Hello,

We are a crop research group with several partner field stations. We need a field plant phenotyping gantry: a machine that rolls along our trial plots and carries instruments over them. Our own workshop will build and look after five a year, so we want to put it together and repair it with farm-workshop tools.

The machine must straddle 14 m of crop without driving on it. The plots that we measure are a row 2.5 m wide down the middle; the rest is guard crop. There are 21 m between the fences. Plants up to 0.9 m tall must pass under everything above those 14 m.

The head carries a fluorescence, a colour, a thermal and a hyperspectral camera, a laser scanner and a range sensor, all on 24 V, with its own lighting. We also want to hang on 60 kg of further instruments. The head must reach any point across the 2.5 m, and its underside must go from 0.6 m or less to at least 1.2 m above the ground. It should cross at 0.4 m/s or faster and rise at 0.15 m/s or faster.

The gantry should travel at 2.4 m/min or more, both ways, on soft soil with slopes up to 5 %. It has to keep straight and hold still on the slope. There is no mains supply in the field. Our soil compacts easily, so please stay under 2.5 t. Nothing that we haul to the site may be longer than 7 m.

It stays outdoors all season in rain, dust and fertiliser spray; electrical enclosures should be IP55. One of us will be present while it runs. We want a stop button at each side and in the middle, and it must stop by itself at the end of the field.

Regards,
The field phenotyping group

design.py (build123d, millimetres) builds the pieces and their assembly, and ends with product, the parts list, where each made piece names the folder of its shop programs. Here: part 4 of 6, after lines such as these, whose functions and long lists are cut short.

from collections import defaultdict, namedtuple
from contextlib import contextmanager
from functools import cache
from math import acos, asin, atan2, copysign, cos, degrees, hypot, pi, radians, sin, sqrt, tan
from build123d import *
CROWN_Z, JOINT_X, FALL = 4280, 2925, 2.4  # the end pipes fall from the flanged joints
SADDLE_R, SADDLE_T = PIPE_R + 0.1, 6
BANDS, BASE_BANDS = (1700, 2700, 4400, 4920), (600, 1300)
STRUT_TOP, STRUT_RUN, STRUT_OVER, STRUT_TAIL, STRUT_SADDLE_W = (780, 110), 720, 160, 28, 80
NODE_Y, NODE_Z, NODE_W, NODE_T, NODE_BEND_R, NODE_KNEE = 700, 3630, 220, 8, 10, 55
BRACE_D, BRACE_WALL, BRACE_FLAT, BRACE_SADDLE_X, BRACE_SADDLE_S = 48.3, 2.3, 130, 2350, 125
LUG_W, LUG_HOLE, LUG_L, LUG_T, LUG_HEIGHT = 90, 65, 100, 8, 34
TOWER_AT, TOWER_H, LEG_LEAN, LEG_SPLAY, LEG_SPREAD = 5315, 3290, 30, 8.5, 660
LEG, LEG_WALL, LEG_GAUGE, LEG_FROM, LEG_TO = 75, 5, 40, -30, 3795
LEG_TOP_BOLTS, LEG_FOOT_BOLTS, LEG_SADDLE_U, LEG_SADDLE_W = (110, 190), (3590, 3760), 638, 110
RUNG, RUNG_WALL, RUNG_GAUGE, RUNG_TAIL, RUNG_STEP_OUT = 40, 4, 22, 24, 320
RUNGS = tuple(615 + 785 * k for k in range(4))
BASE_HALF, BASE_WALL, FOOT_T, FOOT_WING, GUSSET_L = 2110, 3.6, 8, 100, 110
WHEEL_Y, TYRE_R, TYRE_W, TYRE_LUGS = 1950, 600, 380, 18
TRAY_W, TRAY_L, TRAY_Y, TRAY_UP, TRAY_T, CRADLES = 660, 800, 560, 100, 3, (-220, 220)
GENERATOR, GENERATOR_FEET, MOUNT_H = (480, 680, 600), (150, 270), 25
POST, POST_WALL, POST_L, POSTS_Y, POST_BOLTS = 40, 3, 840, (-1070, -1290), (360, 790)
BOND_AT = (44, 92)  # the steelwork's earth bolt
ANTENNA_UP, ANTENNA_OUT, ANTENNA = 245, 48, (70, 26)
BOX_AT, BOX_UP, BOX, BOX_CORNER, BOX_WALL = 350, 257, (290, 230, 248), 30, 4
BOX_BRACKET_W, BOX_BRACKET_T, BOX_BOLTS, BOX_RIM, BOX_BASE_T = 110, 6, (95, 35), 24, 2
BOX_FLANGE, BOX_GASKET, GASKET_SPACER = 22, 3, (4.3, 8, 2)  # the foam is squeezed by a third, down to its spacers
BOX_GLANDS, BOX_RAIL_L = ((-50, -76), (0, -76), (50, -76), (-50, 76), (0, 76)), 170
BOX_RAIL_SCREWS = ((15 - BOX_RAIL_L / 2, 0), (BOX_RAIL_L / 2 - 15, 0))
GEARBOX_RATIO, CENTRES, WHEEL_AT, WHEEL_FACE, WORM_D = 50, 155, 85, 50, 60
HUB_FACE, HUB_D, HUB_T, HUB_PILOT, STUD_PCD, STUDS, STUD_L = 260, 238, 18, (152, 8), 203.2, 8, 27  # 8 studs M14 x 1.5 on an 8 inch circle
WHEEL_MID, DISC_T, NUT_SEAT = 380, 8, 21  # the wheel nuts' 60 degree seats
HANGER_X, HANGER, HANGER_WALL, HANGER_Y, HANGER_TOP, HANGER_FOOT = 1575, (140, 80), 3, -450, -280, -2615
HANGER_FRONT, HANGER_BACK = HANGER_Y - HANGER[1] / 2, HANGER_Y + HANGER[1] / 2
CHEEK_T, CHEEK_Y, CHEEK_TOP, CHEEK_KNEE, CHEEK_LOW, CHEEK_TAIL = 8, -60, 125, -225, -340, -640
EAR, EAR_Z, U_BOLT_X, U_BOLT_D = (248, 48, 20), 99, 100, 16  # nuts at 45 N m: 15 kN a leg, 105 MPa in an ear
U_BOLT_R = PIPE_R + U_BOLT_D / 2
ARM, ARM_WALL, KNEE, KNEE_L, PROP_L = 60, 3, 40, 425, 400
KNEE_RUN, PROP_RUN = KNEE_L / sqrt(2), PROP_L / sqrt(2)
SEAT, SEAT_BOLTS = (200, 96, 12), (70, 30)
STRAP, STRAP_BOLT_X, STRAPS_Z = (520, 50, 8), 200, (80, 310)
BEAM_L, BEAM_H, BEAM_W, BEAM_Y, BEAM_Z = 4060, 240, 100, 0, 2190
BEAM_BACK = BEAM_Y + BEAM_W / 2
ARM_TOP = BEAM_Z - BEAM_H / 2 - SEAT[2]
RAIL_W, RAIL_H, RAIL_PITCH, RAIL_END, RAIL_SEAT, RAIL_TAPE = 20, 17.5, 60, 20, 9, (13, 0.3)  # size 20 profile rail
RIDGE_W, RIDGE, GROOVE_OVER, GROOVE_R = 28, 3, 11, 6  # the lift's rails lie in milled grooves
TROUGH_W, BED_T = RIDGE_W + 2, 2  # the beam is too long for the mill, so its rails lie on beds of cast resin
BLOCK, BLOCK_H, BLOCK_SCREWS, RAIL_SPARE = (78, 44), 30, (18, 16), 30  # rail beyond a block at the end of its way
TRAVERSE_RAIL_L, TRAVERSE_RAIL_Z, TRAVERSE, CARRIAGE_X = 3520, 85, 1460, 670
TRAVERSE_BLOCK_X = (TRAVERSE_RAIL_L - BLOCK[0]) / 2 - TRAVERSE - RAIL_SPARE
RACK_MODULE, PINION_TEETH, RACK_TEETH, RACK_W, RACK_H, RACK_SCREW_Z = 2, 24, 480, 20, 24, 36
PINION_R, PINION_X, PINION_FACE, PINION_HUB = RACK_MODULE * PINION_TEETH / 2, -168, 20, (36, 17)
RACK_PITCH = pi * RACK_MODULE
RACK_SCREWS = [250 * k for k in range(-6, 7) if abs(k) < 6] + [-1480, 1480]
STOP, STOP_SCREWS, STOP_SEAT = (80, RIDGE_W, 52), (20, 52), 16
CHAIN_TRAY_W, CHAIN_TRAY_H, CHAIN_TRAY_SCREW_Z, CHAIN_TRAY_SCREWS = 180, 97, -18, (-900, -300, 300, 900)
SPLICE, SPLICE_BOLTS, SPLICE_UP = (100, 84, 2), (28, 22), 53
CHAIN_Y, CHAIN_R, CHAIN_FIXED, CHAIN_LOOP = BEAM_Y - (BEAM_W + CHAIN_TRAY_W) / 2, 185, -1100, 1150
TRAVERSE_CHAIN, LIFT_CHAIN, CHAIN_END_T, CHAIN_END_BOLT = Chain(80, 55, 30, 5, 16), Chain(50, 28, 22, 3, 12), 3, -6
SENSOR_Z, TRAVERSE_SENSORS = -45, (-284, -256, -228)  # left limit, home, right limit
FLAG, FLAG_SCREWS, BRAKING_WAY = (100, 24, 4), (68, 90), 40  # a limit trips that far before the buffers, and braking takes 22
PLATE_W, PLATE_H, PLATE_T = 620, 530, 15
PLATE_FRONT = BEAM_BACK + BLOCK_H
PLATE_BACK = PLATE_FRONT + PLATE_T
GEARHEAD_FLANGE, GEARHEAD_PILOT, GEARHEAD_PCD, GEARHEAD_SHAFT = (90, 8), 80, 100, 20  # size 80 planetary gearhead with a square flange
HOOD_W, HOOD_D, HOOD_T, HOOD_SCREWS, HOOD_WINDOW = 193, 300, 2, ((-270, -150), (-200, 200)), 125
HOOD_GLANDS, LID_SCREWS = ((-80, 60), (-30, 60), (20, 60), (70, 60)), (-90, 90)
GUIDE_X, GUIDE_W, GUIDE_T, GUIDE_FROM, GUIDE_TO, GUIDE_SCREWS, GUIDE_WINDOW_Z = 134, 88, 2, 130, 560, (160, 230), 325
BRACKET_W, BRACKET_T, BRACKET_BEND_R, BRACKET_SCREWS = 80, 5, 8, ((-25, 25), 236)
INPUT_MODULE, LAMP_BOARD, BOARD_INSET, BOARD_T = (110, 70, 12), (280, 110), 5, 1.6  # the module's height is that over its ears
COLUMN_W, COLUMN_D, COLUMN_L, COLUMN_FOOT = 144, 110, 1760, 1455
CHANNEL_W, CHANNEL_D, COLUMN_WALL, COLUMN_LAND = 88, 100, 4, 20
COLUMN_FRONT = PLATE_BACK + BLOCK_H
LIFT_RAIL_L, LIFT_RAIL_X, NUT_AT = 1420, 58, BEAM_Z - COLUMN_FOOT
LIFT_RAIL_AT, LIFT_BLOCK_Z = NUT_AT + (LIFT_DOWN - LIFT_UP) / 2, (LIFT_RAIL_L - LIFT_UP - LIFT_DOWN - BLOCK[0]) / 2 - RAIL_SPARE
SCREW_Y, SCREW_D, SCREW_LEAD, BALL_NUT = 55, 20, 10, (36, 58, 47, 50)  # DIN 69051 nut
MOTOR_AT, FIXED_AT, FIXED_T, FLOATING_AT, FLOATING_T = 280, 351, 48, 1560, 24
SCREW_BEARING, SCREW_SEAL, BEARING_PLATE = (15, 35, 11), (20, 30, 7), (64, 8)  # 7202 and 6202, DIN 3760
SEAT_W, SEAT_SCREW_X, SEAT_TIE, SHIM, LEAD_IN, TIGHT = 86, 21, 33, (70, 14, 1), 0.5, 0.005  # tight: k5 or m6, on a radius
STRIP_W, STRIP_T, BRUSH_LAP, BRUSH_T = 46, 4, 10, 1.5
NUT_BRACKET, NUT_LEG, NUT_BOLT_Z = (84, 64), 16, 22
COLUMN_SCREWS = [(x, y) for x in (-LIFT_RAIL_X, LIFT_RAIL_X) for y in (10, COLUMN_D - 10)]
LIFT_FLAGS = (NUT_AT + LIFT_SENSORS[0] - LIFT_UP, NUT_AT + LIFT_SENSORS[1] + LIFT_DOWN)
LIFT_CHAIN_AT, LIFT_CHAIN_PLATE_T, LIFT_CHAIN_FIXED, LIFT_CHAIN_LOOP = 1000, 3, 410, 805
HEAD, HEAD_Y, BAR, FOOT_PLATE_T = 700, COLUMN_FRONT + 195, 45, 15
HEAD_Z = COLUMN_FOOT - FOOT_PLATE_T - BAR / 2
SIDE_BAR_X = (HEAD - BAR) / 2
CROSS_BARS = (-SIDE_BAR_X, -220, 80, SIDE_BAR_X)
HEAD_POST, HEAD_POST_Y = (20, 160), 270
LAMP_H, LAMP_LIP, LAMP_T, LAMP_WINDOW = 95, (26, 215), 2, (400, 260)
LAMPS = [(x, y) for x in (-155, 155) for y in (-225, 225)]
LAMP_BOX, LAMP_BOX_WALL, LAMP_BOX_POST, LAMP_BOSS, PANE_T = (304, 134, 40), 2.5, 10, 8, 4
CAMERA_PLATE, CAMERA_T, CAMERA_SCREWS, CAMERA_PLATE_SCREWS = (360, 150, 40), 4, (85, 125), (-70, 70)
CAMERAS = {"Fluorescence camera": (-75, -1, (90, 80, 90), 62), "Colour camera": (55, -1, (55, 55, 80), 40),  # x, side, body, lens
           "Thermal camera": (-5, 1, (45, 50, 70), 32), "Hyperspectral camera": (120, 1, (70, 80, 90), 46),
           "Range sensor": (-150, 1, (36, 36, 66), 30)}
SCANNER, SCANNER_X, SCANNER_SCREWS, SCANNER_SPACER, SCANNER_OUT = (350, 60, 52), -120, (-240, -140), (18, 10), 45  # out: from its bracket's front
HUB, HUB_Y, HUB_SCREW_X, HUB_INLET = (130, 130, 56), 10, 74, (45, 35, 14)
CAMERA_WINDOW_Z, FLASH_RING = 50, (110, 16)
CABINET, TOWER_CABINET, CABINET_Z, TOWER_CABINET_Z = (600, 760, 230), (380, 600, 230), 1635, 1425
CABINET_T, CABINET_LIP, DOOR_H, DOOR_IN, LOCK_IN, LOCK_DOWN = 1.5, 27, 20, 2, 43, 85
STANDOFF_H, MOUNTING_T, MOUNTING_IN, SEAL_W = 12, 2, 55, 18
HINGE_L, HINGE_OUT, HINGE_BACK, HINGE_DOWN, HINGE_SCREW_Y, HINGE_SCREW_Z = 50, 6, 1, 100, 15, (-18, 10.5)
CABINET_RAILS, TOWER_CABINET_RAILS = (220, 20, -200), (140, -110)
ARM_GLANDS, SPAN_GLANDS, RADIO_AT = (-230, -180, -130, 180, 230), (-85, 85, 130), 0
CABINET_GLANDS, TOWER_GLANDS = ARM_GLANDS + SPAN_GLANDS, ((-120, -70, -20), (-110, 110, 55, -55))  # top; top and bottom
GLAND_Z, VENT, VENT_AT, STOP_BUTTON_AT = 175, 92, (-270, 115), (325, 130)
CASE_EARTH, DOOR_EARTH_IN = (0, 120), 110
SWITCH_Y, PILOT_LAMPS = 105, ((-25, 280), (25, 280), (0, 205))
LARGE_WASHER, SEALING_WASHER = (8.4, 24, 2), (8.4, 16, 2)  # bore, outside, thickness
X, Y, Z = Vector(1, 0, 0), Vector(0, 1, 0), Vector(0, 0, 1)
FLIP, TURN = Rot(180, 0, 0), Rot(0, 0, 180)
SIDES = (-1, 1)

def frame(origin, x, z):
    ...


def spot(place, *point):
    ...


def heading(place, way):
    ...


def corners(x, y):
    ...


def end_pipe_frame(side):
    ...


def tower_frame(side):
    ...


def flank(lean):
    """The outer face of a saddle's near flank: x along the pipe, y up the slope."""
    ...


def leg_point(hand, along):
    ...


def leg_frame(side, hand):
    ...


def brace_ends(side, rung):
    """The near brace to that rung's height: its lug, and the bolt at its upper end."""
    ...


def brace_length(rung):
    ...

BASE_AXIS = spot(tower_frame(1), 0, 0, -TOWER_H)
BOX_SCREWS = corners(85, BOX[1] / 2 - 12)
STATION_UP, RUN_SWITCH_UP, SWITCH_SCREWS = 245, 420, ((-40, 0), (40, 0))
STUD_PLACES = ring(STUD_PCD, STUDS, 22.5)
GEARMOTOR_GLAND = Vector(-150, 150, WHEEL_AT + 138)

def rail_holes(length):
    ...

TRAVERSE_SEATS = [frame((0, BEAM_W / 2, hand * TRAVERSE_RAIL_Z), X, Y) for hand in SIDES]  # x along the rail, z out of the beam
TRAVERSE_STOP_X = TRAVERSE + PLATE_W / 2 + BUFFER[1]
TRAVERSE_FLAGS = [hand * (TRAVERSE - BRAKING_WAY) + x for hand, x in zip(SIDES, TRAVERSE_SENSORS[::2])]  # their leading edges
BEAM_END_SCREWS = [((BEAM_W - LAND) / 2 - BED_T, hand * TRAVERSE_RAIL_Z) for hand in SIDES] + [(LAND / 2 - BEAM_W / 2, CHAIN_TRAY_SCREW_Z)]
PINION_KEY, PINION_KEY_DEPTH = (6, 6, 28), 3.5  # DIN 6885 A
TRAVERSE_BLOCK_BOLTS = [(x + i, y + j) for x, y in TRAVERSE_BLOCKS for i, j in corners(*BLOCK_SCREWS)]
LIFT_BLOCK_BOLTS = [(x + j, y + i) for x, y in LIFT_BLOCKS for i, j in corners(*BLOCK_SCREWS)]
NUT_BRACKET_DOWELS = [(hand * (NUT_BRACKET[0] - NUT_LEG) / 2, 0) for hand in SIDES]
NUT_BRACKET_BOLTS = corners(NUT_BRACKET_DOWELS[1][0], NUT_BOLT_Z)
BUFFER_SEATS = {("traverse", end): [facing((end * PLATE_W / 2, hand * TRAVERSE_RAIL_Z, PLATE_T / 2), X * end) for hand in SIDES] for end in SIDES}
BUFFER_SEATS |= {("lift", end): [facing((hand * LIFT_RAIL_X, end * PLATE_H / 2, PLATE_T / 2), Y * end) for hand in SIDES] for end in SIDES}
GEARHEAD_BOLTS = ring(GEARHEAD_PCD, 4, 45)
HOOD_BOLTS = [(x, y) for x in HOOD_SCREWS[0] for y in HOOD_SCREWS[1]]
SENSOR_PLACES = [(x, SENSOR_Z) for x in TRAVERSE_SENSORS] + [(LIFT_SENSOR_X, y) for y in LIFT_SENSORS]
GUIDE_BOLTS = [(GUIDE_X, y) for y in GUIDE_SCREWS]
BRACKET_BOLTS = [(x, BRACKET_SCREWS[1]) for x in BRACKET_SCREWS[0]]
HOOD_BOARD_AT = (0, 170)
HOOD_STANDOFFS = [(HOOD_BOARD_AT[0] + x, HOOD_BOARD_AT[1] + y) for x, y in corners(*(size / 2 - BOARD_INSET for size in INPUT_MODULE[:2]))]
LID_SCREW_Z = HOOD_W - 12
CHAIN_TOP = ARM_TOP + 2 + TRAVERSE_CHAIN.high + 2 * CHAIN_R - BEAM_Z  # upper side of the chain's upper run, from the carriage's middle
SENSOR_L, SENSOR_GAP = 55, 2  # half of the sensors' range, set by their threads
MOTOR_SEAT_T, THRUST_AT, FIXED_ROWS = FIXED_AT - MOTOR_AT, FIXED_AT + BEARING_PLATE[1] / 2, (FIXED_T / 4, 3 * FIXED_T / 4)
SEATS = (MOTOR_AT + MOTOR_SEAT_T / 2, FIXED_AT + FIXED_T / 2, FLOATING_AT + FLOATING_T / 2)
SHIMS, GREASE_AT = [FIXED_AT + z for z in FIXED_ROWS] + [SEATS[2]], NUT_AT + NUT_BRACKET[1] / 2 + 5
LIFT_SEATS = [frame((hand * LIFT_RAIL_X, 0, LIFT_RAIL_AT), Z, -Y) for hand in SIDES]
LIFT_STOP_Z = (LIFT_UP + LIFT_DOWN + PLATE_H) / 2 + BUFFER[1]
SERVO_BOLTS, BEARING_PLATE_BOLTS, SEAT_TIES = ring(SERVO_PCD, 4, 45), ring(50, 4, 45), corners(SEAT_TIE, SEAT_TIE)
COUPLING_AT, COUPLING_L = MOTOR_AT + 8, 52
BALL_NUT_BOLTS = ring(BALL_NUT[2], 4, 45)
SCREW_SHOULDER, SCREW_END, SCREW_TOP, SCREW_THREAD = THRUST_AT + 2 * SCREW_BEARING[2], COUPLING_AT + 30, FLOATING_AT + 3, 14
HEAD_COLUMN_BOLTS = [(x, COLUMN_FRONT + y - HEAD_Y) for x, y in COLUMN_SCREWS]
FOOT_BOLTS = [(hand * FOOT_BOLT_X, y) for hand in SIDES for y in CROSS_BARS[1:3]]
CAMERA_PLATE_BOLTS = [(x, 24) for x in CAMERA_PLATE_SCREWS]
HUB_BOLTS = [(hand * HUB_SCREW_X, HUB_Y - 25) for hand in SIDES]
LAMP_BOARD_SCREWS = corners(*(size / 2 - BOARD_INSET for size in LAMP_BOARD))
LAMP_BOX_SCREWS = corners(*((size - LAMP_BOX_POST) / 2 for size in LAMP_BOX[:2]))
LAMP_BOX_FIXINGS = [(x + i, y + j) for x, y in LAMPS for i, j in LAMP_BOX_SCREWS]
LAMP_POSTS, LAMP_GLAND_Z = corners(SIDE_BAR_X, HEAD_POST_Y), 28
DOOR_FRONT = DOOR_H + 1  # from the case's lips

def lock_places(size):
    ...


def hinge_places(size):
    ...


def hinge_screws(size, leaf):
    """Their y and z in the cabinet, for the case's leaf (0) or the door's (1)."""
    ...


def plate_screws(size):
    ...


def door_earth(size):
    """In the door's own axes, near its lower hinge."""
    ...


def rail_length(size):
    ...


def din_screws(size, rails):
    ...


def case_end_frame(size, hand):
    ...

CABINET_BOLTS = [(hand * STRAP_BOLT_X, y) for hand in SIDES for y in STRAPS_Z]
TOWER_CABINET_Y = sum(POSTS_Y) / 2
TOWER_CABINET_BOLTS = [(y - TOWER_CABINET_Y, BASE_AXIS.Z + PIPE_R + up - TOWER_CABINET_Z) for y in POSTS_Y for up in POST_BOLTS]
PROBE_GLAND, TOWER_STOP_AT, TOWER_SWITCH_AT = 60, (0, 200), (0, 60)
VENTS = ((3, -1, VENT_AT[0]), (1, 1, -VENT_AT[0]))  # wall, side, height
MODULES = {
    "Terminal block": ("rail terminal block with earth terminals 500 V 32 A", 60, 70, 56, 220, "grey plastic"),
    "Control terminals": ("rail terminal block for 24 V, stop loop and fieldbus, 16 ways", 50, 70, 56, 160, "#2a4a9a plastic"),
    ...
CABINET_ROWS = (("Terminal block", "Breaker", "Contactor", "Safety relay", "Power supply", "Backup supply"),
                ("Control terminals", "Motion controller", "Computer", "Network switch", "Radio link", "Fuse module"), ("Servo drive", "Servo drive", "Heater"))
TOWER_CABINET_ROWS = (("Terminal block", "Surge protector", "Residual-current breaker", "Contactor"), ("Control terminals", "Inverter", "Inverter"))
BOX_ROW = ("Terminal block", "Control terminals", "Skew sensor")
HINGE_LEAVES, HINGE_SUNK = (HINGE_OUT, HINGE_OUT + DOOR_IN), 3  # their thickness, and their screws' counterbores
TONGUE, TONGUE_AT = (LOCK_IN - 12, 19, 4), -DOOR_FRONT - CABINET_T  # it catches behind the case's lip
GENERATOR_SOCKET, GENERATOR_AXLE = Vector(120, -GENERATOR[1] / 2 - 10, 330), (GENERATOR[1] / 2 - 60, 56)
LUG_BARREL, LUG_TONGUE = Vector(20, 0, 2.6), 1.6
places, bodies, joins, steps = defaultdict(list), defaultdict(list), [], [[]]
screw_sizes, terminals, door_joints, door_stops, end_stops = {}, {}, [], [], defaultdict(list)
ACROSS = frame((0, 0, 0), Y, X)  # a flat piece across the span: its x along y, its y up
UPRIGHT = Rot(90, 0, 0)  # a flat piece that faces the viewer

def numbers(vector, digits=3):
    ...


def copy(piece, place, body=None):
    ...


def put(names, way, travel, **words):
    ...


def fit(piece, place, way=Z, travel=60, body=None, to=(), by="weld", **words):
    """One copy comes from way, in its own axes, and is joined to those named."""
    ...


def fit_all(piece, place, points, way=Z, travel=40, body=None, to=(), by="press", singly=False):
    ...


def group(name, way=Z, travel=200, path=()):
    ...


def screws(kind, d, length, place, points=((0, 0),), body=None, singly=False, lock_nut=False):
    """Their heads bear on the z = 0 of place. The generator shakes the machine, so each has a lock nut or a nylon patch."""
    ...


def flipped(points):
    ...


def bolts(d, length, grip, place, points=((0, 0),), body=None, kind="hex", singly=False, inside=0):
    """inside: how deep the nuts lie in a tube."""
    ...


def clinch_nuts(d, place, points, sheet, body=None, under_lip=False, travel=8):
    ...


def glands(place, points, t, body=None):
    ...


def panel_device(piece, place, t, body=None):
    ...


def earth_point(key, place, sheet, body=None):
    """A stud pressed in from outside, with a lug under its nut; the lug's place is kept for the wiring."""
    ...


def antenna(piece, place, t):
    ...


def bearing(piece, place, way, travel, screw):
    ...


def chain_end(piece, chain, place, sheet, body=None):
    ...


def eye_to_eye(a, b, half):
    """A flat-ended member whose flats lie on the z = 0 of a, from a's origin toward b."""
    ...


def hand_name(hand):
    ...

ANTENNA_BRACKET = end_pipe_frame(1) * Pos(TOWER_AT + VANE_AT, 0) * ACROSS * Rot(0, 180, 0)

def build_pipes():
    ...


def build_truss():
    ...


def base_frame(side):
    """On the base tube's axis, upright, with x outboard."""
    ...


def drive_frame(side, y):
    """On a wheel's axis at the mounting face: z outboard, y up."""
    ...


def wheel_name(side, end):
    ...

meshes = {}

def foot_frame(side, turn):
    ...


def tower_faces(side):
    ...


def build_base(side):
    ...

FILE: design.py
def build_tower(side):
    braced = (1, 3) if side > 0 else (2,)
    for face, turn in tower_faces(side):
        legs = turn * tower_frame(face) * flank(LEG_LEAN)
        for hand in SIDES:
            if hand == face:
                fit(f"Leg {hand_name(hand)}", turn * leg_frame(face, hand))
            else:
                with group(f"{hand_name(side)} inner leg {hand_name(hand)}", heading(legs, Z)):
                    leg = fit(f"Leg {hand_name(hand)}", turn * leg_frame(face, hand))
                    for rung in braced:
                        fit("Brace lug", turn * brace_ends(face, rung)[0], Y, to=[leg])
        bolts(12, 30, LEG_WALL + SADDLE_T, legs * Pos(0, 0, LEG_WALL), [leg_point(hand, along) for hand in SIDES for along in LEG_TOP_BOLTS])
    with group(f"{hand_name(side)} base", heading(tower_frame(side), -Z), 300):
        build_base(side)
    for face, turn in tower_faces(side):
        legs = turn * tower_frame(face) * flank(LEG_LEAN)
        feet = LEG_FOOT_BOLTS + RUNGS[3:] * (side > 0)
        bolts(12, 30, LEG_WALL + FOOT_T, legs * Pos(0, 0, LEG_WALL), [leg_point(hand, along) for hand in SIDES for along in feet], singly=side > 0)
        rungs = ["Top rung", f"Step rung {hand_name(side)}" if face == side else "Second rung", "Third rung", "Bottom rung"][:3 if side > 0 else 4]
        for piece, along in zip(rungs, RUNGS):
            fit(piece, legs * Pos(0, leg_point(1, along)[1] + RUNG_GAUGE) * FLIP)
            bolts(12, 25, LEG_WALL + RUNG_WALL, legs * Pos(0, 0, LEG_WALL), [leg_point(hand, along) for hand in SIDES])
        for rung in braced:
            lug, top = (turn * end for end in brace_ends(face, rung))
            lug *= Pos(0, LUG_HOLE, LUG_T)
            brace = eye_to_eye(lug, top.position, BRACE_WALL)
            name = copy({1: "Upper brace", 2: "Left brace", 3: "Lower brace"}[rung], brace)
            moves = [Z * 6, Y * 250 * face, Z * -130, X * -(brace_length(rung) + 900)] if rung == 1 else [Z * 25]  # the upper one is threaded through the truss
            steps[-1].append({"put": [name], "path": [numbers(heading(brace, move)) for move in moves]})
            bolts(16, 35, 2 * BRACE_WALL + LUG_T, lug * Pos(0, 0, 2 * BRACE_WALL))
            bolts(16, 35, 2 * BRACE_WALL + (SADDLE_T if rung == 1 else NODE_T), top * Pos(0, 0, 2 * BRACE_WALL))
    for end in SIDES:
        hub, wheel = drive_frame(side, end * WHEEL_Y), wheel_name(side, end)
        middle = hub * Pos(0, 0, WHEEL_MID)  # the two treads of a tower point against each other
        put([copy("Rim", middle, wheel), tyre := copy("Tyre", middle * Rot(0, 90 + 90 * end, 0), wheel)], heading(hub, Z), 250)
        meshes[wheel] += (tyre,)
        fit_all("Wheel nut", hub * Pos(0, 0, HUB_FACE + DISC_T), STUD_PLACES, Z, 30, wheel)


def build_hanger(side):
    top = Pos(side * HANGER_X, 0, CROWN_Z)
    half, low = HANGER[0] / 2, ARM_TOP - CROWN_Z
    with group(f"{hand_name(side)} hanger", -Y, 80):
        post = fit("Hanger post", top * frame((0, HANGER_Y, 0), Z, Y))
        beam = fit("Hanger beam", top * frame((0, 0, CHEEK_LOW + HANGER[1] / 2), Y, Z), X, to=[post])
        fit("Hanger knee", top * frame((0, HANGER_BACK, CHEEK_LOW - KNEE_RUN), Y + Z, -X), Y, to=[post, beam])
        arm = fit("Beam arm", top * frame((0, 0, low - ARM / 2), Y, Z), X, to=[post])
        fit("Arm prop", top * frame((0, HANGER_BACK, low - ARM - PROP_RUN), Y + Z, -X), Y, to=[post, arm])
        fit("Beam seat", top * Pos(0, BEAM_Y, low), to=[arm])
        cheeks = [fit("Hanger cheek", top * Pos(hand * (half + CHEEK_T / 2) - CHEEK_T / 2, 0) * ACROSS, Z * hand, to=[post, beam]) for hand in SIDES]
        slope = Vector(0, CHEEK_Y - HANGER_FRONT, CHEEK_TOP - CHEEK_KNEE)
        fit("Hanger roof", top * frame(Vector(0, HANGER_FRONT, CHEEK_KNEE) + slope / 2, X, X.cross(slope)), to=cheeks)
        for hand in SIDES:
            fit("Clamp ear", top * frame((0, CHEEK_Y, hand * EAR_Z), X * -hand, Y), to=cheeks)
        if side < 0:
            for z in STRAPS_Z:
                fit("Cabinet strap", Pos(-HANGER_X, HANGER_FRONT, CABINET_Z + z) * UPRIGHT, to=[post])
    for hand in SIDES:
        fit("U-bolt", top * Pos(hand * U_BOLT_X, 0) * Rot(0, 90, 0), Y, 200)
    fit_all("Lock nut M16", top * Pos(0, CHEEK_Y) * UPRIGHT, corners(U_BOLT_X, U_BOLT_R), Z, 40)


def fit_rail(piece, place, length, body, blocks):
    rail = fit(piece, place, body=body)
    screws("cap", 5, 20, place * Pos(0, 0, RAIL_SEAT), [(x, 0) for x in rail_holes(length)], body)
    fit(f"{piece} tape", place * Pos(0, 0, RAIL_H - RAIL_TAPE[1]), travel=20, body=body, to=[rail], by="glue")
    for x in blocks:
        end = -1 if x < sum(blocks) / 2 else 1
        fit("Guide block", place * Pos(x, 0), X * end, length / 2 - end * x + BLOCK[0], "carriage")


def fit_stops(joint, seat, reach, body=None):
    for end in SIDES:
        place = seat * Pos(end * reach, 0) * Rot(0, 0, 90 - 90 * end)
        end_stops[joint, end].append(fit("End stop", place, body=body))
        screws("cap", 8, 30, place * Pos(0, 0, STOP_SEAT), [(x, 0) for x in STOP_SCREWS], body)


def build_beam():
    middle = Pos(0, BEAM_Y, BEAM_Z)
    back = frame((0, BEAM_BACK, BEAM_Z), X, Y)  # its y points down
    with group("beam", Y, 400):
        beam = fit("Beam", middle)
        for seat in TRAVERSE_SEATS:
            steps[-1].append({"put": [bed := copy("Rail bed", middle * seat)], "in_place": "poured"})
            joins.append([bed, beam, "glue"])
        for seat in TRAVERSE_SEATS:
            fit_rail("Traverse rail", middle * seat, TRAVERSE_RAIL_L, None, [CARRIAGE_X + k * TRAVERSE_BLOCK_X for k in SIDES])
            fit_stops("traverse", middle * seat * Pos(0, 0, -BED_T), TRAVERSE_STOP_X)
        fit("Rack", Pos(PINION_X, BEAM_BACK + RACK_W / 2, BEAM_Z + PINION_R) * FLIP, -Y)
        screws("cap", 6, 30, back * Pos(PINION_X, -RACK_SCREW_Z, RACK_W), [(x, 0) for x in RACK_SCREWS])
        for hand, x in zip(SIDES, TRAVERSE_FLAGS):
            flag = back * Pos(x, -SENSOR_Z) * Rot(0, 0, 90 - 90 * hand)
            fit("Traverse flag", flag)
            screws("button", 4, 12, flag * Pos(0, 0, FLAG[2]), [(along, 0) for along in FLAG_SCREWS])
            end = middle * Pos(hand * (BEAM_L + 3) / 2 - 1.5, 0) * ACROSS
            fit("Beam end plate", end, Z * hand)
            screws("button", 5, 12, end * Pos(0, 0, 3) if hand > 0 else end * FLIP, BEAM_END_SCREWS if hand > 0 else flipped(BEAM_END_SCREWS))
    for side in SIDES:
        seat = Pos(side * HANGER_X, BEAM_Y, ARM_TOP) * FLIP
        fit_all("Washer M10", seat, corners(*SEAT_BOLTS))
        screws("cap", 10, 30, seat * Pos(0, 0, 2), corners(*SEAT_BOLTS))
        fit("Chain tray", Pos(side * BEAM_L / 4, CHAIN_Y, ARM_TOP), Z, 300)
        screws("button", 6, 12, Pos(side * BEAM_L / 4, BEAM_Y - BEAM_W / 2 - 2, BEAM_Z + CHAIN_TRAY_SCREW_Z) * UPRIGHT, [(x, 0) for x in CHAIN_TRAY_SCREWS])
    splice = Pos(0, CHAIN_Y - CHAIN_TRAY_W / 2, ARM_TOP + SPLICE_UP) * UPRIGHT
    fit("Tray splice", splice)
    bolts(6, 16, SPLICE[2] + 2, splice * Pos(0, 0, SPLICE[2]), corners(*SPLICE_BOLTS), kind="button")
    chain_end("Traverse chain end", TRAVERSE_CHAIN, Pos(CHAIN_FIXED, CHAIN_Y, ARM_TOP + 2), 2)


CARRIAGE = Pos(CARRIAGE_X, 0, BEAM_Z)
COLUMN = Pos(CARRIAGE_X, COLUMN_FRONT, COLUMN_FOOT)
SPINDLE = COLUMN * Pos(0, SCREW_Y)
HEAD_FRAME = Pos(CARRIAGE_X, HEAD_Y, HEAD_Z)
HOOD = CARRIAGE * Pos(-PLATE_W / 2, PLATE_BACK + HOOD_D / 2) * ACROSS


def build_spindle():
    nut, fixed, motor = (SPINDLE * Pos(0, 0, z) for z in (NUT_AT + NUT_BRACKET[1] / 2, FIXED_AT, MOTOR_AT))
    put([screw := copy("Ball screw", SPINDLE, "lift screw"), copy("Ball nut", nut, "carriage")], Z, 0)
    fit("Nut bracket", nut * Pos(0, 0, -NUT_BRACKET[1]), -Z, NUT_AT - SCREW_END + 60, "carriage")
    screws("cap", 6, 20, nut * Pos(0, 0, 10), BALL_NUT_BOLTS, "carriage")
    with group("fixed block", -Z, 120):
        seat = fit("Fixed bearing block", fixed, body="column")
        fit("Screw seal", fixed * Pos(0, 0, FIXED_T - SCREW_SEAL[2]), Z, 20, "column", [seat], "press")
    for k in (1, 0):
        bearing("Screw thrust bearing", SPINDLE * Pos(0, 0, THRUST_AT + k * SCREW_BEARING[2]), -Z, 90, screw)
    plate = SPINDLE * Pos(0, 0, THRUST_AT) * FLIP
    fit("Bearing plate", plate, body="column")
    screws("button", 5, 16, plate * Pos(0, 0, BEARING_PLATE[1]), BEARING_PLATE_BOLTS, "column")
    fit("Bearing nut", SPINDLE * Pos(0, 0, THRUST_AT - 13), -Z, 60, "lift screw")
    coupling = fit("Shaft coupling", SPINDLE * Pos(0, 0, COUPLING_AT), -Z, 40, "lift screw", [screw], "clamp")
    with group("lift drive", -Z, 100):
        fit("Motor seat", motor, body="column")
        put([copy("Lift servo", motor, "column"), rotor := copy("Lift rotor", motor, "lift screw")], -Z, 60)
        screws("cap", 5, 20, motor * Pos(0, 0, -8) * FLIP, SERVO_BOLTS, "column")
    screws("cap", 6, 60, fixed * Pos(0, 0, FIXED_T), SEAT_TIES, "column")
    joins.append([coupling, rotor, "clamp"])
    bearing("Screw end bearing", SPINDLE * Pos(0, 0, SCREW_TOP), Z, 30, screw)
    fit("Floating bearing block", SPINDLE * Pos(0, 0, FLOATING_AT), Z, 40, "column")


def build_column():
    column, face = fit("Column", COLUMN, body="column"), COLUMN * UPRIGHT
    rear = COLUMN * frame((0, COLUMN_D, 0), X, Y)  # its y points down
    fit_all("Block shim", face * Pos(0, 0, -CHANNEL_D), [(0, z) for z in SHIMS], Z, 120, "column")
    with group("spindle", -Y, 200):
        build_spindle()
    screws("cap", 8, 25, rear, [(hand * SEAT_SCREW_X, -z) for hand in SIDES for z in SHIMS], "column")
    fit("Dowel 8x20", rear * Pos(0, -SEATS[1]) * FLIP, -Z, 30, "column", [column, "Fixed bearing block-1"], "press")
    fit("Oil plug", rear * Pos(0, -GREASE_AT), Z, 30, "column")
    strip = fit("Cover strip", face * Pos(0, 0, -STRIP_T), body="column")
    screws("button", 4, 10, face, [(0, z) for z in SEATS], "column")
    fit("Strip brush", face, body="column", to=[strip], by="glue")
    fit("Strip brush", face * Pos(0, 0, BRUSH_T) * Rot(0, 180, 0), -Z, body="column", to=[strip], by="glue")
    for seat in LIFT_SEATS:
        fit_rail("Lift rail", COLUMN * seat, LIFT_RAIL_L, "column", [NUT_AT - LIFT_RAIL_AT + k * LIFT_BLOCK_Z for k in SIDES])
        fit_stops("lift", COLUMN * seat * Pos(0, 0, RIDGE), LIFT_STOP_Z, "column")
    for z in LIFT_FLAGS:
        flag = COLUMN * frame((-COLUMN_W / 2, 0, z), Z, -X)
        fit("Lift flag", flag, body="column")
        screws("button", 4, 8, flag * Pos(0, 0, 2), [(-9, 12), (9, 12)], "column")
    fit("Lift chain plate", rear * Pos(0, -LIFT_CHAIN_AT), body="column")
    screws("button", 6, 12, rear * Pos(0, -LIFT_CHAIN_AT, LIFT_CHAIN_PLATE_T), [(LIFT_RAIL_X, -20), (LIFT_RAIL_X, 20)], "column")
    chain_end("Lift chain end", LIFT_CHAIN, COLUMN * frame((GUIDE_X, COLUMN_D + LIFT_CHAIN_PLATE_T, LIFT_CHAIN_AT), Z, Y), LIFT_CHAIN_PLATE_T, "column")
    fit("Column cap", COLUMN * Pos(0, 0, COLUMN_L), body="column")
    screws("button", 5, 12, COLUMN * Pos(0, 0, COLUMN_L + 3), COLUMN_SCREWS, "column")
    fit("Head plate", HEAD_FRAME * Pos(0, 0, BAR / 2), -Z, body="column")
    screws("cap", 8, 30, HEAD_FRAME * Pos(0, 0, BAR / 2) * FLIP, flipped(HEAD_COLUMN_BOLTS), "column")


def build_carriage():
    rear, front = CARRIAGE * frame((0, PLATE_BACK, 0), X, Y), CARRIAGE * Pos(0, PLATE_FRONT) * UPRIGHT
    with group("carriage", Y, 300):
        build_column()
        plate = fit("Carriage plate", front * Pos(0, 0, -PLATE_T), body="carriage")
        screws("cap", 5, 20, front, LIFT_BLOCK_BOLTS, "carriage")
        screws("cap", 8, 30, front, NUT_BRACKET_BOLTS, "carriage")
        fit_all("Dowel 6x24", front * FLIP, NUT_BRACKET_DOWELS, -Z, 30, "carriage", [plate, "Nut bracket-1"])
        for key, seats in BUFFER_SEATS.items():
            end_stops[key][1:] = [fit("Buffer", front * Pos(0, 0, -PLATE_T) * seat, Z, 20, "carriage") for seat in seats][:1]
        servo = front * Pos(PINION_X, 0, -PLATE_T)
        with group("traverse drive", Y, 100):
            put([copy("Traverse servo", servo, "carriage"), copy("Gearhead shaft", servo * Rot(0, 0, PINION_TURN), "pinion")], Z, 0)
            shaft = servo * Rot(0, 0, PINION_TURN)
            fit("Pinion key", shaft * frame((0, GEARHEAD_SHAFT / 2 - PINION_KEY_DEPTH, 22), Z, Y), Z, 20, "pinion")
            fit("Pinion", shaft * Pos(0, 0, 5), body="pinion")
            fit("Set screw with nylon patch", shaft * frame((0, -GEARHEAD_SHAFT / 2 - 8, 5 + PINION_HUB[1] / 2), X, -Y), Z, 20, "pinion")
        screws("cap", 6, 20, rear * Pos(PINION_X, 0, GEARHEAD_FLANGE[1]), GEARHEAD_BOLTS, "carriage")
        tip = BLOCK_H - FLAG[2] - SENSOR_GAP
        fit_all("Proximity sensor", rear * Pos(0, 0, -PLATE_T - tip), flipped(SENSOR_PLACES[:3]), Z, 80, "carriage")
        fit_all("Sensor nut", rear, flipped(SENSOR_PLACES[:3]), Z, 30, "carriage")
        fit_all("Proximity sensor", front * Pos(0, 0, SENSOR_GAP - PLATE_T - BLOCK_H), SENSOR_PLACES[3:], Z, 80, "carriage")
        fit_all("Sensor nut", front, SENSOR_PLACES[3:], Z, 30, "carriage")
        guide = CARRIAGE * frame((GUIDE_X, PLATE_BACK, 0), -X, Y)
        sheet = fit("Chain guide", guide, body="carriage", way=Y, travel=500)
        screws("button", 6, 12, rear * Pos(0, 0, GUIDE_T), flipped(GUIDE_BOLTS), "carriage")
        fit("Guide grommet", guide * Pos(0, GUIDE_WINDOW_Z), -Z, 30, "carriage", [sheet], "snap")
        chain_end("Lift chain end", LIFT_CHAIN, CARRIAGE * frame((GUIDE_X, PLATE_BACK + GUIDE_T, LIFT_CHAIN_FIXED), Z, Y), GUIDE_T, "carriage")
        fit("Chain bracket", front, body="carriage")
        screws("cap", 6, 16, front * Pos(0, 0, BRACKET_T), BRACKET_BOLTS, "carriage")
        chain_end("Traverse chain end", TRAVERSE_CHAIN, CARRIAGE * Pos(0, CHAIN_Y, CHAIN_TOP) * FLIP, BRACKET_T, "carriage")
    screws("cap", 5, 20, rear, TRAVERSE_BLOCK_BOLTS, "carriage")
    with group("hood", Y, 400):
        hood = fit("Motor hood", HOOD, body="carriage")
        fit_all("Standoff M3", HOOD, HOOD_STANDOFFS, -Z, 15, "carriage", [hood])
        clinch_nuts(5, rear * Pos(0, 0, HOOD_T), HOOD_BOLTS, hood, "carriage")
        for hand in SIDES:
            end = HOOD * frame((0, hand * PLATE_H / 2, 0), X * hand, Y * -hand)
            plate = fit("Hood top" if hand > 0 else "Hood bottom", end, -Z, body="carriage", to=[hood])
            clinch_nuts(4, end * Pos(0, LID_SCREW_Z, HOOD_T), [(x, 0) for x in LID_SCREWS], plate, "carriage")
        fit("Input module", HOOD * Pos(*HOOD_BOARD_AT, 8), body="carriage")
        screws("cap", 3, 6, HOOD * Pos(0, 0, 8 + BOARD_T), HOOD_STANDOFFS, "carriage")
        glands(HOOD * frame((0, PLATE_H / 2, 0), X, Y), flipped(HOOD_GLANDS), HOOD_T, "carriage")
    screws("cap", 5, 22, front, HOOD_BOLTS, "carriage")
    fit("Hood lid", HOOD * Pos(0, 0, HOOD_W + HOOD_T) * FLIP, X, 400, "carriage")
    for hand in SIDES:
        screws("button", 4, 8, HOOD * frame((0, hand * (PLATE_H / 2 + HOOD_T), LID_SCREW_Z), X, Y * hand), [(x, 0) for x in LID_SCREWS], "carriage")


PINION_TURN = degrees((CARRIAGE_X % RACK_PITCH - RACK_PITCH / 2) / PINION_R)  # a gap meets a tooth
LAMP_TOP = -BAR / 2 - HEAD_POST[1]
SCANNER_Y, SCANNER_TOP = HEAD / 2 + SCANNER_SPACER[1] + SCANNER_OUT, LAMP_TOP - LAMP_H + SCANNER[2]  # its underside is level with the lamp tray's


def on_slot(kind, length, place, points):
    """M8 screws whose washers bridge a profile's slot."""
    fit_all("Large washer M8", place, points, body="column")
    screws(kind, 8, length, place * Pos(0, 0, LARGE_WASHER[2]), points, "column")


def build_head():
    head, top, under = HEAD_FRAME, HEAD_FRAME * Pos(0, 0, BAR / 2), HEAD_FRAME * Pos(0, 0, -BAR / 2) * FLIP
    sheet = fit("Camera plate", top * FLIP, body="column")
    fit("Camera grommet", top * Pos(0, CAMERA_T / 2, -CAMERA_WINDOW_Z) * UPRIGHT, -Z, 30, "column", [sheet], "snap")
    screws("cap", 6, 16, top * FLIP * Pos(0, 0, CAMERA_T), flipped(CAMERA_PLATE_BOLTS), "column")
    with group("head frame", -Z, 300):
        fit("Side bar", head * Pos(-SIDE_BAR_X, 0) * Rot(0, 0, 90), body="column")
        for k, y in enumerate(CROSS_BARS):
            fit("Inner bar" if k in (1, 2) else "End bar", head * Pos(0, y), X, body="column")
        fit("Side bar", head * Pos(SIDE_BAR_X, 0) * Rot(0, 0, 90), -Y, body="column")
        for hand in SIDES:
            on_slot("button", 60, head * frame((hand * HEAD / 2, 0, 0), Y, X * hand), [(y, 0) for y in CROSS_BARS])
            caps = fit_all("Bar cap", head * frame((0, hand * HEAD / 2, 0), X, Y * hand), [(-SIDE_BAR_X, 0), (SIDE_BAR_X, 0)], body="column")
            joins.extend([cap, f"Side bar-{k + 1}", "press"] for k, cap in enumerate(caps))
        fit_all("Head post", head * Pos(0, 0, LAMP_TOP), LAMP_POSTS, -Z, body="column")
        on_slot("button", 60, top, LAMP_POSTS)
        rear, holes = head * frame((0, HEAD / 2, 0), X, Y), [(x, 0) for x in SCANNER_SCREWS]  # its y points down
        fit_all("Scanner spacer", rear, holes, body="column")  # they keep the bracket clear of the lamp tray
        fit("Scanner bracket", rear * Pos(0, 0, SCANNER_SPACER[1]), body="column")
        screws("cap", 8, 75, rear * Pos(0, 0, SCANNER_SPACER[1] + CAMERA_T), holes, "column", lock_nut=True)
        inside = rear * Pos(0, 0, -BAR) * FLIP
        fit_all("Large washer M8", inside, holes, body="column")
        fit_all("Lock nut M8", inside * Pos(0, 0, LARGE_WASHER[2]), holes, body="column")
        fit("Laser scanner", head * Pos(SCANNER_X, SCANNER_Y, SCANNER_TOP), -Z, body="column")
        screws("cap", 8, 20, head * Pos(0, SCANNER_Y, SCANNER_TOP + CAMERA_T), holes, "column")
    screws("cap", 8, 75, top * Pos(0, 0, FOOT_PLATE_T), FOOT_BOLTS, "column", lock_nut=True)
    fit_all("Large washer M8", under, flipped(FOOT_BOLTS), body="column")
    fit_all("Lock nut M8", under * Pos(0, 0, LARGE_WASHER[2]), flipped(FOOT_BOLTS), body="column")
    for name, (x, side, *_) in CAMERAS.items():
        camera = top * Pos(x, side * CAMERA_T / 2) * Rot(0, 0, 90 - 90 * side)
        fit(name, camera, Y, body="column")
        screws("cap", 5, 12, camera * Pos(0, -CAMERA_T) * UPRIGHT, [(0, -z) for z in CAMERA_SCREWS], "column")
    fit("Sensor hub", top * Pos(0, HUB_Y, FOOT_PLATE_T), Y, 200, "column")
    screws("cap", 6, 16, top * Pos(0, 0, FOOT_PLATE_T + 4), HUB_BOLTS, "column")
    lamps = head * Pos(0, 0, LAMP_TOP) * FLIP
    with group("lamps", -Z, 200):
        pan = fit("Lamp tray", lamps, body="column")
        fit("Lamp grommet", lamps, -Z, 30, "column", [pan], "snap")
        boxes = [lamps * Pos(x, y, LAMP_T) * Rot(0, 0, 180 * (y < 0)) for x, y in LAMPS]
        for box in boxes:
            fit("Lamp box", box, Z, 120, "column")
            fit("Lamp board", box * Pos(0, 0, LAMP_BOSS), Z, 120, "column")
            screws("cap", 3, 6, box * Pos(0, 0, LAMP_BOSS + BOARD_T), LAMP_BOARD_SCREWS, "column")
        screws("button", 5, 8, lamps * FLIP, flipped(LAMP_BOX_FIXINGS), "column")
    screws("cap", 8, 20, lamps * Pos(0, 0, LAMP_T), LAMP_POSTS, "column")
    for box in boxes:
        fit("Lamp pane", box * Pos(0, 0, LAMP_BOX[2]), Z, 80, "column")
        screws("button", 4, 10, box * Pos(0, 0, LAMP_BOX[2] + PANE_T), LAMP_BOX_SCREWS, "column")


MAIN_CABINET = Pos(-HANGER_X, HANGER_FRONT - STRAP[2], CABINET_Z) * UPRIGHT
DRIVE_CABINET = Pos(BASE_AXIS.X + POST / 2, TOWER_CABINET_Y, TOWER_CABINET_Z) * ACROSS
TOWER_BOX = end_pipe_frame(-1) * Pos(TOWER_AT + BOX_AT, 0, BOX_UP)
GENERATOR_FRAME = base_frame(1) * Pos(0, TRAY_Y, TRAY_UP + TRAY_T + MOUNT_H)
BOND = base_frame(1) * Pos(0, POSTS_Y[0] - POST / 2) * UPRIGHT * Pos(*BOND_AT, SADDLE_T)
STATION = foot_frame(1, TURN) * Pos(0, STATION_UP, FOOT_T)
RUN_SWITCH = foot_frame(1, Location()) * Pos(0, RUN_SWITCH_UP) * FLIP

def fit_modules(where, rail_place, length, row, rail):
    """The units of one row, evenly spaced; their places are kept for the wiring."""
    gap = (length - sum(MODULES[name][1] for name in row)) / len(row)
    x = gap / 2 - length / 2
    for k, name in enumerate(row):
        place = rail_place * Pos(x + MODULES[name][1] / 2, 0)
        fit(name, place, Z, 30, to=[rail], by="snap")
        terminals[where, name, row[:k].count(name)] = place
        x += MODULES[name][1] + gap


def build_door(where, place, size, door, seal, devices, case):
    """Locks, buttons and seal go on at the bench; the door is hooked in by its tongues, and the hinges are screwed on from outside."""
    w, _, depth = size
    body, front, locks, tongues = f"{where} door", place * Pos(0, 0, depth + DOOR_FRONT), {}, []
    with group(body, path=[heading(place, X * 18), heading(place, Z * 100)]):
        leaf = fit(door, front * Rot(0, 180, 0), body=body)
        clinch_nuts(4, place * frame((w / 2 - DOOR_IN - CABINET_T, 0, 0), Y, -X), flipped(hinge_screws(size, 1)), leaf, body)
        earth_point((where, "door"), front * Rot(0, 180, 0) * Pos(*door_earth(size)), leaf, body)
        for piece, point in devices:
            panel_device(piece, front * Pos(*point), CABINET_T, body)
        for height, point in zip(("lower", "upper"), lock_places(size)):
            lock, name = front * Pos(*point) * TURN, f"{where} {height} lock"
            pair = put([copy("Door lock", lock, body), copy("Lock insert", lock, name)], heading(lock, Z), 40)
            fit("Lock ring", lock * Pos(0, 0, -CABINET_T) * FLIP, travel=30, body=body)
            tongues.append(fit("Lock tongue", lock * Pos(0, 0, TONGUE_AT), -Z, 20, name))
            screws("button", 5, 8, lock * Pos(0, 0, TONGUE_AT - TONGUE[2]) * FLIP, body=name)
            door_joints.append({"name": name, "type": "hinge", "on": body, "moves": name, "at": numbers(lock.position), "axis": numbers(heading(lock, Z)),
                                "range": [0, 90], "holds_by": pair})
            door_stops.extend({"joint": name, "at": end, "between": pair} for end in (0, 90))
            locks[name] = 90
        fit(seal, place * Pos(0, 0, depth), -Z, 60, body, [leaf], "glue")
    for point in hinge_places(size):
        hinge = place * Pos(*point)
        pair = put([copy("Case hinge leaf", hinge), copy("Door hinge leaf", hinge, body)], heading(hinge, X), 30)
    for k, on in enumerate((None, body)):
        screws("button", 4, 10, place * frame((w / 2 + HINGE_OUT - HINGE_SUNK, 0, 0), Y, X), hinge_screws(size, k), on)
    door_joints.insert(0, {"name": body, "type": "hinge", "on": "frame", "moves": body, "at": numbers(hinge.position), "axis": numbers(heading(hinge, Y)),
                           "range": [0, 180], "after": locks, "holds_by": [tongues[0], case]})
    door_stops.append({"joint": body, "at": 180, "between": pair})


def build_cabinet(where, place, size, pieces, rails, rows, gland_rows, fixing, devices):
    w, h, _ = size
    case, plate, door, din, seal = pieces
    with group(f"{where} case", heading(place, Z), 100):
        body = fit(case, place)
        fit_all("Standoff M6", place, plate_screws(size), -Z, 20, to=[body])
        clinch_nuts(4, place * frame((w / 2 - CABINET_T, 0, 0), Y, -X), flipped(hinge_screws(size, 0)), body, travel=50)
        ends = [fit(f"{case} {name}", place * case_end_frame(size, hand), -Z, to=[body]) for hand, name in zip(SIDES, ("bottom", "top"))]
        earth_point((where, "case"), place * case_end_frame(size, -1) * Pos(*CASE_EARTH) * TURN, ends[0])
    points, length, grip, inside = fixing
    fit_all("Sealing washer M8", place * Pos(0, 0, CABINET_T), points)
    bolts(8, length, grip + CABINET_T + SEALING_WASHER[2], place * Pos(0, 0, CABINET_T + SEALING_WASHER[2]), points, kind="button", inside=inside)
    face = place * Pos(0, 0, STANDOFF_H + MOUNTING_T)
    with group(f"{where} switchgear", heading(place, Z), 300):
        sheet = fit(plate, place * Pos(0, 0, STANDOFF_H))
        clinch_nuts(5, place * Pos(0, 0, STANDOFF_H) * FLIP, flipped(din_screws(size, rails)), sheet)
        names = fit_all(din, face, [(0, y) for y in rails])
        screws("button", 5, 8, face * Pos(0, 0, 1), din_screws(size, rails))
        for y, row, rail in zip(rails, rows, names):
            fit_modules(where, face * Pos(0, y), rail_length(size), row, rail)
    screws("cap", 6, 10, face, plate_screws(size))
    for hand, row in zip((1, -1), gland_rows):
        glands(place * frame((0, hand * h / 2, GLAND_Z), X, Y * hand), [(x, 0) for x in row], CABINET_T)
    if where == "main":
        antenna("Radio antenna", place * frame((RADIO_AT, h / 2, GLAND_Z), X, Y), CABINET_T)
        panel_device("Stop button", place * frame((-w / 2, *STOP_BUTTON_AT), Y, -X), CABINET_T)
        for piece, (_, hand, y) in zip(("Filter fan", "Outlet filter"), VENTS):
            fit(piece, place * frame((hand * w / 2, y, VENT_AT[1]), Z * -hand, X * hand), Z, 80, to=[body], by="snap")
    build_door(where, place, size, door, seal, devices, body)


def build_electrics():
    build_cabinet("main", MAIN_CABINET, CABINET, ("Cabinet", "Mounting plate", "Cabinet door", "Long DIN rail", "Cabinet door seal"), CABINET_RAILS, CABINET_ROWS,
                  (CABINET_GLANDS, (PROBE_GLAND,)), (CABINET_BOLTS, 25, STRAP[2], 0), [("Main switch", (0, SWITCH_Y))] + [("Pilot lamp", point) for point in PILOT_LAMPS])
    build_cabinet("tower", DRIVE_CABINET, TOWER_CABINET, ("Tower cabinet", "Tower mounting plate", "Tower door", "Short DIN rail", "Tower door seal"), TOWER_CABINET_RAILS,
                  TOWER_CABINET_ROWS, TOWER_GLANDS, (TOWER_CABINET_BOLTS, 20, POST_WALL, POST), [("Stop button", TOWER_STOP_AT), ("Main switch", TOWER_SWITCH_AT)])
    fit("Earth lug", BOND, travel=20)
    bolts(6, 16, SADDLE_T + LUG_TONGUE, BOND * Pos(0, 0, LUG_TONGUE), kind="button")
    with group("generator", Z, 100):
        wheels = [GENERATOR_FRAME * frame((hand * (GENERATOR[0] / 2 + 6), *GENERATOR_AXLE), Y, X * hand) for hand in SIDES]
        put([copy(piece, GENERATOR_FRAME) for piece in ("Generator frame", "Fuel tank", "Engine", "Alternator")]
            + [copy(piece, wheel) for wheel in wheels for piece in ("Generator hub", "Generator tyre")], Z, 0)
        fit_all("Rubber mount", GENERATOR_FRAME * Pos(0, 0, -MOUNT_H), corners(*GENERATOR_FEET), -Z)
    fit_all("Lock nut M8", GENERATOR_FRAME * Pos(0, 0, -MOUNT_H - TRAY_T) * FLIP, corners(*GENERATOR_FEET), Z, 20)
    floor = TOWER_BOX * Pos(0, 0, BOX_BASE_T)
    with group("tower box", heading(TOWER_BOX, Z), 80):
        pan = fit("Box base", floor * FLIP)
        clinch_nuts(5, TOWER_BOX * FLIP, BOX_RAIL_SCREWS, pan)
        glands(TOWER_BOX * FLIP, flipped(BOX_GLANDS), BOX_BASE_T)
    bolts(6, 16, BOX_BASE_T + BOX_BRACKET_T, floor, corners(*BOX_BOLTS), kind="button")
    rail = fit("Box DIN rail", floor)
    screws("button", 5, 8, floor * Pos(0, 0, 1), BOX_RAIL_SCREWS)
    fit_modules("box", floor, BOX_RAIL_L, BOX_ROW, rail)
    fit("Box gasket", floor, travel=100, to=[pan], by="glue")
    fit_all("Gasket spacer", floor, BOX_SCREWS)
    fit("Box cover", floor * Pos(0, 0, GASKET_SPACER[2]), travel=120)
    screws("button", 4, 10, TOWER_BOX * FLIP, BOX_SCREWS)
    for piece, place in (("Stop station", STATION), ("End-of-run switch", RUN_SWITCH)):
        fit(piece, place)
        screws("cap", 5, 16, place * Pos(0, 0, -FOOT_T) * FLIP, SWITCH_SCREWS)
    fit("Stop button", STATION * Pos(0, 0, 56), travel=30)
    antenna("Satellite antenna", ANTENNA_BRACKET * frame((0, ANTENNA_UP, ANTENNA_OUT), X, Y), 3)
    bands = [(end_pipe_frame(side) * Pos(x, 0) * ACROSS, f"End pipe-{k}") for k, side in enumerate(SIDES, 1) for x in BANDS]
    for place, tube in bands + [(base_frame(-1) * Pos(0, y) * UPRIGHT, "Base tube-1") for y in BASE_BANDS]:
        name = copy("Cable band", place)
        steps[-1].append({"put": [name], "in_place": "wound"})
        joins.append([name, tube, "clamp"])


def build():
    build_pipes()
    build_truss()
    for side in SIDES:
        build_tower(side)
    for side in SIDES:
        build_hanger(side)
    build_beam()
    build_carriage()
    build_head()
    build_electrics()


# ======== Cables. Their plugs, and the ties that hold them on legs, hanger and combs, are left out
POWER, SERVO_LEAD, SIGNAL, DATA = (12, "black rubber"), (9, "#e06a10 plastic"), (6, "grey plastic"), (8, "#3a2a4a plastic")
JUMPER, EARTH, BONDING = (4, "#2a4a9a plastic"), (4, "green yellow plastic"), (6, "green yellow plastic")
CAMERA_LEAD, HEAD_SUPPLY, COAX, CHAIN_SIDE = (6, "black rubber"), (9, "black rubber"), (6, "black plastic"), "black plastic"
ON_PIPE, OVER_SADDLE, OVER_CLAMP, OVER_FLANGE = 91, 100, 112, 136  # from the pipe's axis
LANES = {"control": -35, "power": -24, "motor": 24, "coax": 35}  # y on the pipe's top
CHAIN_LOW, LIFT_CHAIN_Y = ARM_TOP + 2 + TRAVERSE_CHAIN.high / 2, PLATE_BACK + GUIDE_T + LIFT_CHAIN.high / 2
LIFT_CHAIN_R = (COLUMN_FRONT + COLUMN_D + LIFT_CHAIN_PLATE_T + LIFT_CHAIN.high / 2 - LIFT_CHAIN_Y) / 2
BOARD_PLUGS = {"bus": (-30, 25), "lift 1": (18, 25), "lift 2": (36, 25), "traverse 1": (-25, -25), "traverse 2": (0, -25), "traverse 3": (25, -25)}
LAMP_PLUG, PLUG_H, HINGE_LOOM = (0, -45), 9, 220
CABINETS = {"main": (MAIN_CABINET, CABINET), "tower": (DRIVE_CABINET, TOWER_CABINET)}


def at(place, *points):
    return [spot(place, *point) for point in points]


def run(body, points, r, loop=0):
    """A cable's way through those points, with corners of radius r; its first two may form a loop of their own radius."""
    p = [Vector(point) for point in points]
    marks = [(p[0], p[1] - p[0])]
    for k in range(1, len(p) - 1):
        a, b, c = p[k - 1:k + 2]
        u, v = (b - a).normalized(), (c - b).normalized()
        if u.get_angle(v) > 0.5:
            reach = loop if loop and k < 3 else max(r * tan(radians(u.get_angle(v)) / 2), r / 3)
            reach = min(reach, (b - a).length * (0.95 if k == 1 else 0.49), (c - b).length * (0.95 if k == len(p) - 2 else 0.49))
            marks += [(b - u * reach, u), (b + v * reach, v)]
    marks.append((p[-1], p[-1] - p[-2]))
    return [[body, numbers(point, 1), numbers(way.normalized())] for point, way in marks]


def cable(kind, radius=0, **runs):
    """runs: the points on each body, in the order in which the cable passes them; radius: that of its chain's loop."""
    d, finish = kind
    return {"d": d, "finish": finish, "through": [mark for body, points in runs.items() for mark in run(body, points, 4 * d, radius * (body == "carriage"))]}


def terminal(where, name, hand, out, k=0, x=0, lift=GLAND_Z):
    """From the top (hand 1) or bottom of a unit on the rail, and up to the level where the wires cross the cabinet."""
    h, depth = MODULES[name][2:4]
    points = [(x, hand * h / 2, depth / 2), (x, hand * (h / 2 + out), depth / 2)]
    return at(terminals[where, name, k], *points, *[(x, hand * (h / 2 + out), lift - STANDOFF_H - MOUNTING_T)] * bool(lift))


def through_gland(place, size, x, hand, out):
    return at(place, (x, hand * (size[1] / 2 - 62), GLAND_Z), (x, hand * (size[1] / 2 + out), GLAND_Z))


def down_leg(side, turn, hand, n, *alongs):
    """In the corner of a leg's angle."""
    legs = turn * tower_frame(side) * flank(LEG_LEAN)
    return at(legs, *((x + hand * 25, y, n) for x, y in (leg_point(hand, along) for along in alongs)))


def along_pipe(side, lane, past_leg=False, past_hanger=True):
    """On the pipe's top, from a tower toward the span's middle, over saddles, flange and hanger clamps."""
    y, saddle_x, leg_x = LANES[lane], STRUT_TOP[0], TOWER_AT - LEG_SADDLE_U
    end = [(BANDS[3] + 50, ON_PIPE), (BANDS[3] - 40, ON_PIPE), (leg_x + 70, OVER_SADDLE), (leg_x - 70, OVER_SADDLE)] * past_leg
    end += [(BANDS[2] + 50, ON_PIPE), (saddle_x + 220, ON_PIPE), (saddle_x + 50, OVER_SADDLE), (saddle_x - 50, OVER_SADDLE), (500, ON_PIPE), (250, ON_PIPE), (45, OVER_FLANGE)]
    middle = [(JOINT_X - 45, OVER_FLANGE), (JOINT_X - 250, ON_PIPE), (BRACE_SADDLE_X + 60, OVER_SADDLE), (JOINT_X - saddle_x - 50, OVER_SADDLE), (HANGER_X + 360, ON_PIPE)]
    middle += [(HANGER_X + 130, OVER_CLAMP), (HANGER_X - 130, OVER_CLAMP), (HANGER_X - 380, ON_PIPE)] * past_hanger
    return (at(end_pipe_frame(side), *((x, side * y, sqrt(r * r - y * y)) for x, r in end))
            + [Vector(side * x, y, CROWN_Z + sqrt(r * r - y * y)) for x, r in middle])


def down_hanger(hand, out, y, gland, name):
    """From the pipe down one side of the left hanger to a unit in the main cabinet."""
    post = hand * (HANGER[0] / 2 + CHEEK_T + 8) - HANGER_X
    return ([(hand * (200 + 4 * out) - HANGER_X, -105 - out, CROWN_Z + 45), (post, y, CROWN_Z + CHEEK_LOW), (post, y, BEAM_Z + 200)]
            + (terminal("main", name, 1, 60, x=10 * hand) + through_gland(MAIN_CABINET, CABINET, gland, 1, 160))[::-1])


def in_box(k):
    """From a unit in the tower box down through the gland before it."""
    x, y = BOX_GLANDS[k]
    return terminal("box", BOX_ROW[k % 3], copysign(1, y), 0, lift=0)[:1] + at(TOWER_BOX, (x, y, 45), (x, y, -75))


def round_vane(k, wide, high):
    """From its lane down the pipe's flank, past the left vane and up into the tower box."""
    x, y = BOX_GLANDS[k]
    wide = copysign(wide, y)
    return at(end_pipe_frame(-1), (BANDS[3] + 100, 0.72 * wide, high + 18), (BANDS[3] + 160, wide, high), (TOWER_AT + BOX_AT + x, wide, high)) + in_box(k)[::-1]


def span_cables():
    near, far = Location(), TURN
    motors = {side: at(drive_frame(side, 0) * Pos(0, CENTRES), GEARMOTOR_GLAND + Z * 90, GEARMOTOR_GLAND) for side in SIDES}

    def under_cabinet(k, name, out, x=0):
        return terminal("tower", name, -1, 50, x=x) + through_gland(DRIVE_CABINET, TOWER_CABINET, TOWER_GLANDS[1][k], -1, out)

    def up_tower(k, start, lane):
        n = 14 * (k + 1)
        ladder = at(tower_frame(1) * flank(LEG_LEAN), (60, -2480, n + 10))
        return start + through_gland(DRIVE_CABINET, TOWER_CABINET, TOWER_GLANDS[0][k], 1, 110) + ladder + down_leg(1, near, -1, n, 2330, -120) + along_pipe(1, lane)

    def leave_pipe(lane, x):
        return [(x - HANGER_X, LANES[lane], CROWN_Z + sqrt(ON_PIPE ** 2 - LANES[lane] ** 2))]

    over_leg = {turn_name: at(turn * tower_frame(face) * flank(LEG_LEAN), (face * (LEG_SPREAD - 120), -40, 30)) for turn_name, (face, turn) in zip(("near", "far"), tower_faces(-1))}
    to_motor = at(tower_frame(-1) * flank(LEG_LEAN), (0, -3380, 10)) + at(base_frame(-1), (0, 1500, 90), (0, 320, 90), (250, 130, 200), (400, -20, 170))
    from_antenna = at(ANTENNA_BRACKET, (0, ANTENNA_UP - 13, ANTENNA_OUT), (0, 160, ANTENNA_OUT), (-LANES["coax"], 110, 150))
    return [cable(kind, frame=way) for kind, way in (
        (POWER, under_cabinet(1, "Terminal block", 150) + at(base_frame(1), (150, -500, 230)) + at(GENERATOR_FRAME, GENERATOR_SOCKET - Y * 140, GENERATOR_SOCKET)),
        (SERVO_LEAD, under_cabinet(0, "Inverter", 230, 20) + at(base_frame(1), (300, -600, 120)) + motors[1]),
        (DATA, under_cabinet(3, "Control terminals", 130) + at(base_frame(1), (200, -1400, 210)) + at(RUN_SWITCH, (150, 0, 21), (65, 0, 21))),
        (POWER, up_tower(0, terminal("tower", "Inverter", 1, 60, 1), "motor") + along_pipe(-1, "motor", True)[::-1] + round_vane(0, 72, 62)),
        (POWER, up_tower(1, terminal("tower", "Contactor", 1, 55), "power") + leave_pipe("power", 320) + down_hanger(1, 0, HANGER_Y + 10, SPAN_GLANDS[1], "Terminal block")),
        (DATA, up_tower(2, terminal("tower", "Control terminals", 1, 60, x=-10), "control") + leave_pipe("control", 360)
         + down_hanger(1, 10, HANGER_Y - 10, SPAN_GLANDS[2], "Control terminals")),
        (DATA, round_vane(4, 76, 58)[::-1] + along_pipe(-1, "control", True, False) + down_hanger(-1, 10, HANGER_Y, SPAN_GLANDS[0], "Control terminals")),
        (COAX, from_antenna + along_pipe(1, "coax", True) + along_pipe(-1, "coax", True)[::-1] + round_vane(2, 83, 52)),
        (SERVO_LEAD, in_box(3) + over_leg["near"] + down_leg(-1, near, -1, 14, 330, 3200) + to_motor + motors[-1]),
        (DATA, in_box(1) + over_leg["far"] + down_leg(1, far, 1, 14, 330, 3150) + at(STATION, (0, 150, 28), (0, 50, 28))))]


def traverse_chain(y, beyond):
    """From the fixed end in the tray, and the loop up to the carriage's bracket; beyond is how far it reaches past the end brackets' middles."""
    top, turn = CHAIN_LOW + 2 * CHAIN_R, CHAIN_LOOP + CHAIN_R
    return ([(CHAIN_FIXED - beyond, y, CHAIN_LOW), (CHAIN_FIXED + TRAVERSE_CHAIN.end, y, CHAIN_LOW)],
            [(CHAIN_LOOP - 20, y, CHAIN_LOW), (turn, y, CHAIN_LOW), (turn, y, top), (CARRIAGE_X - beyond, y, top)])
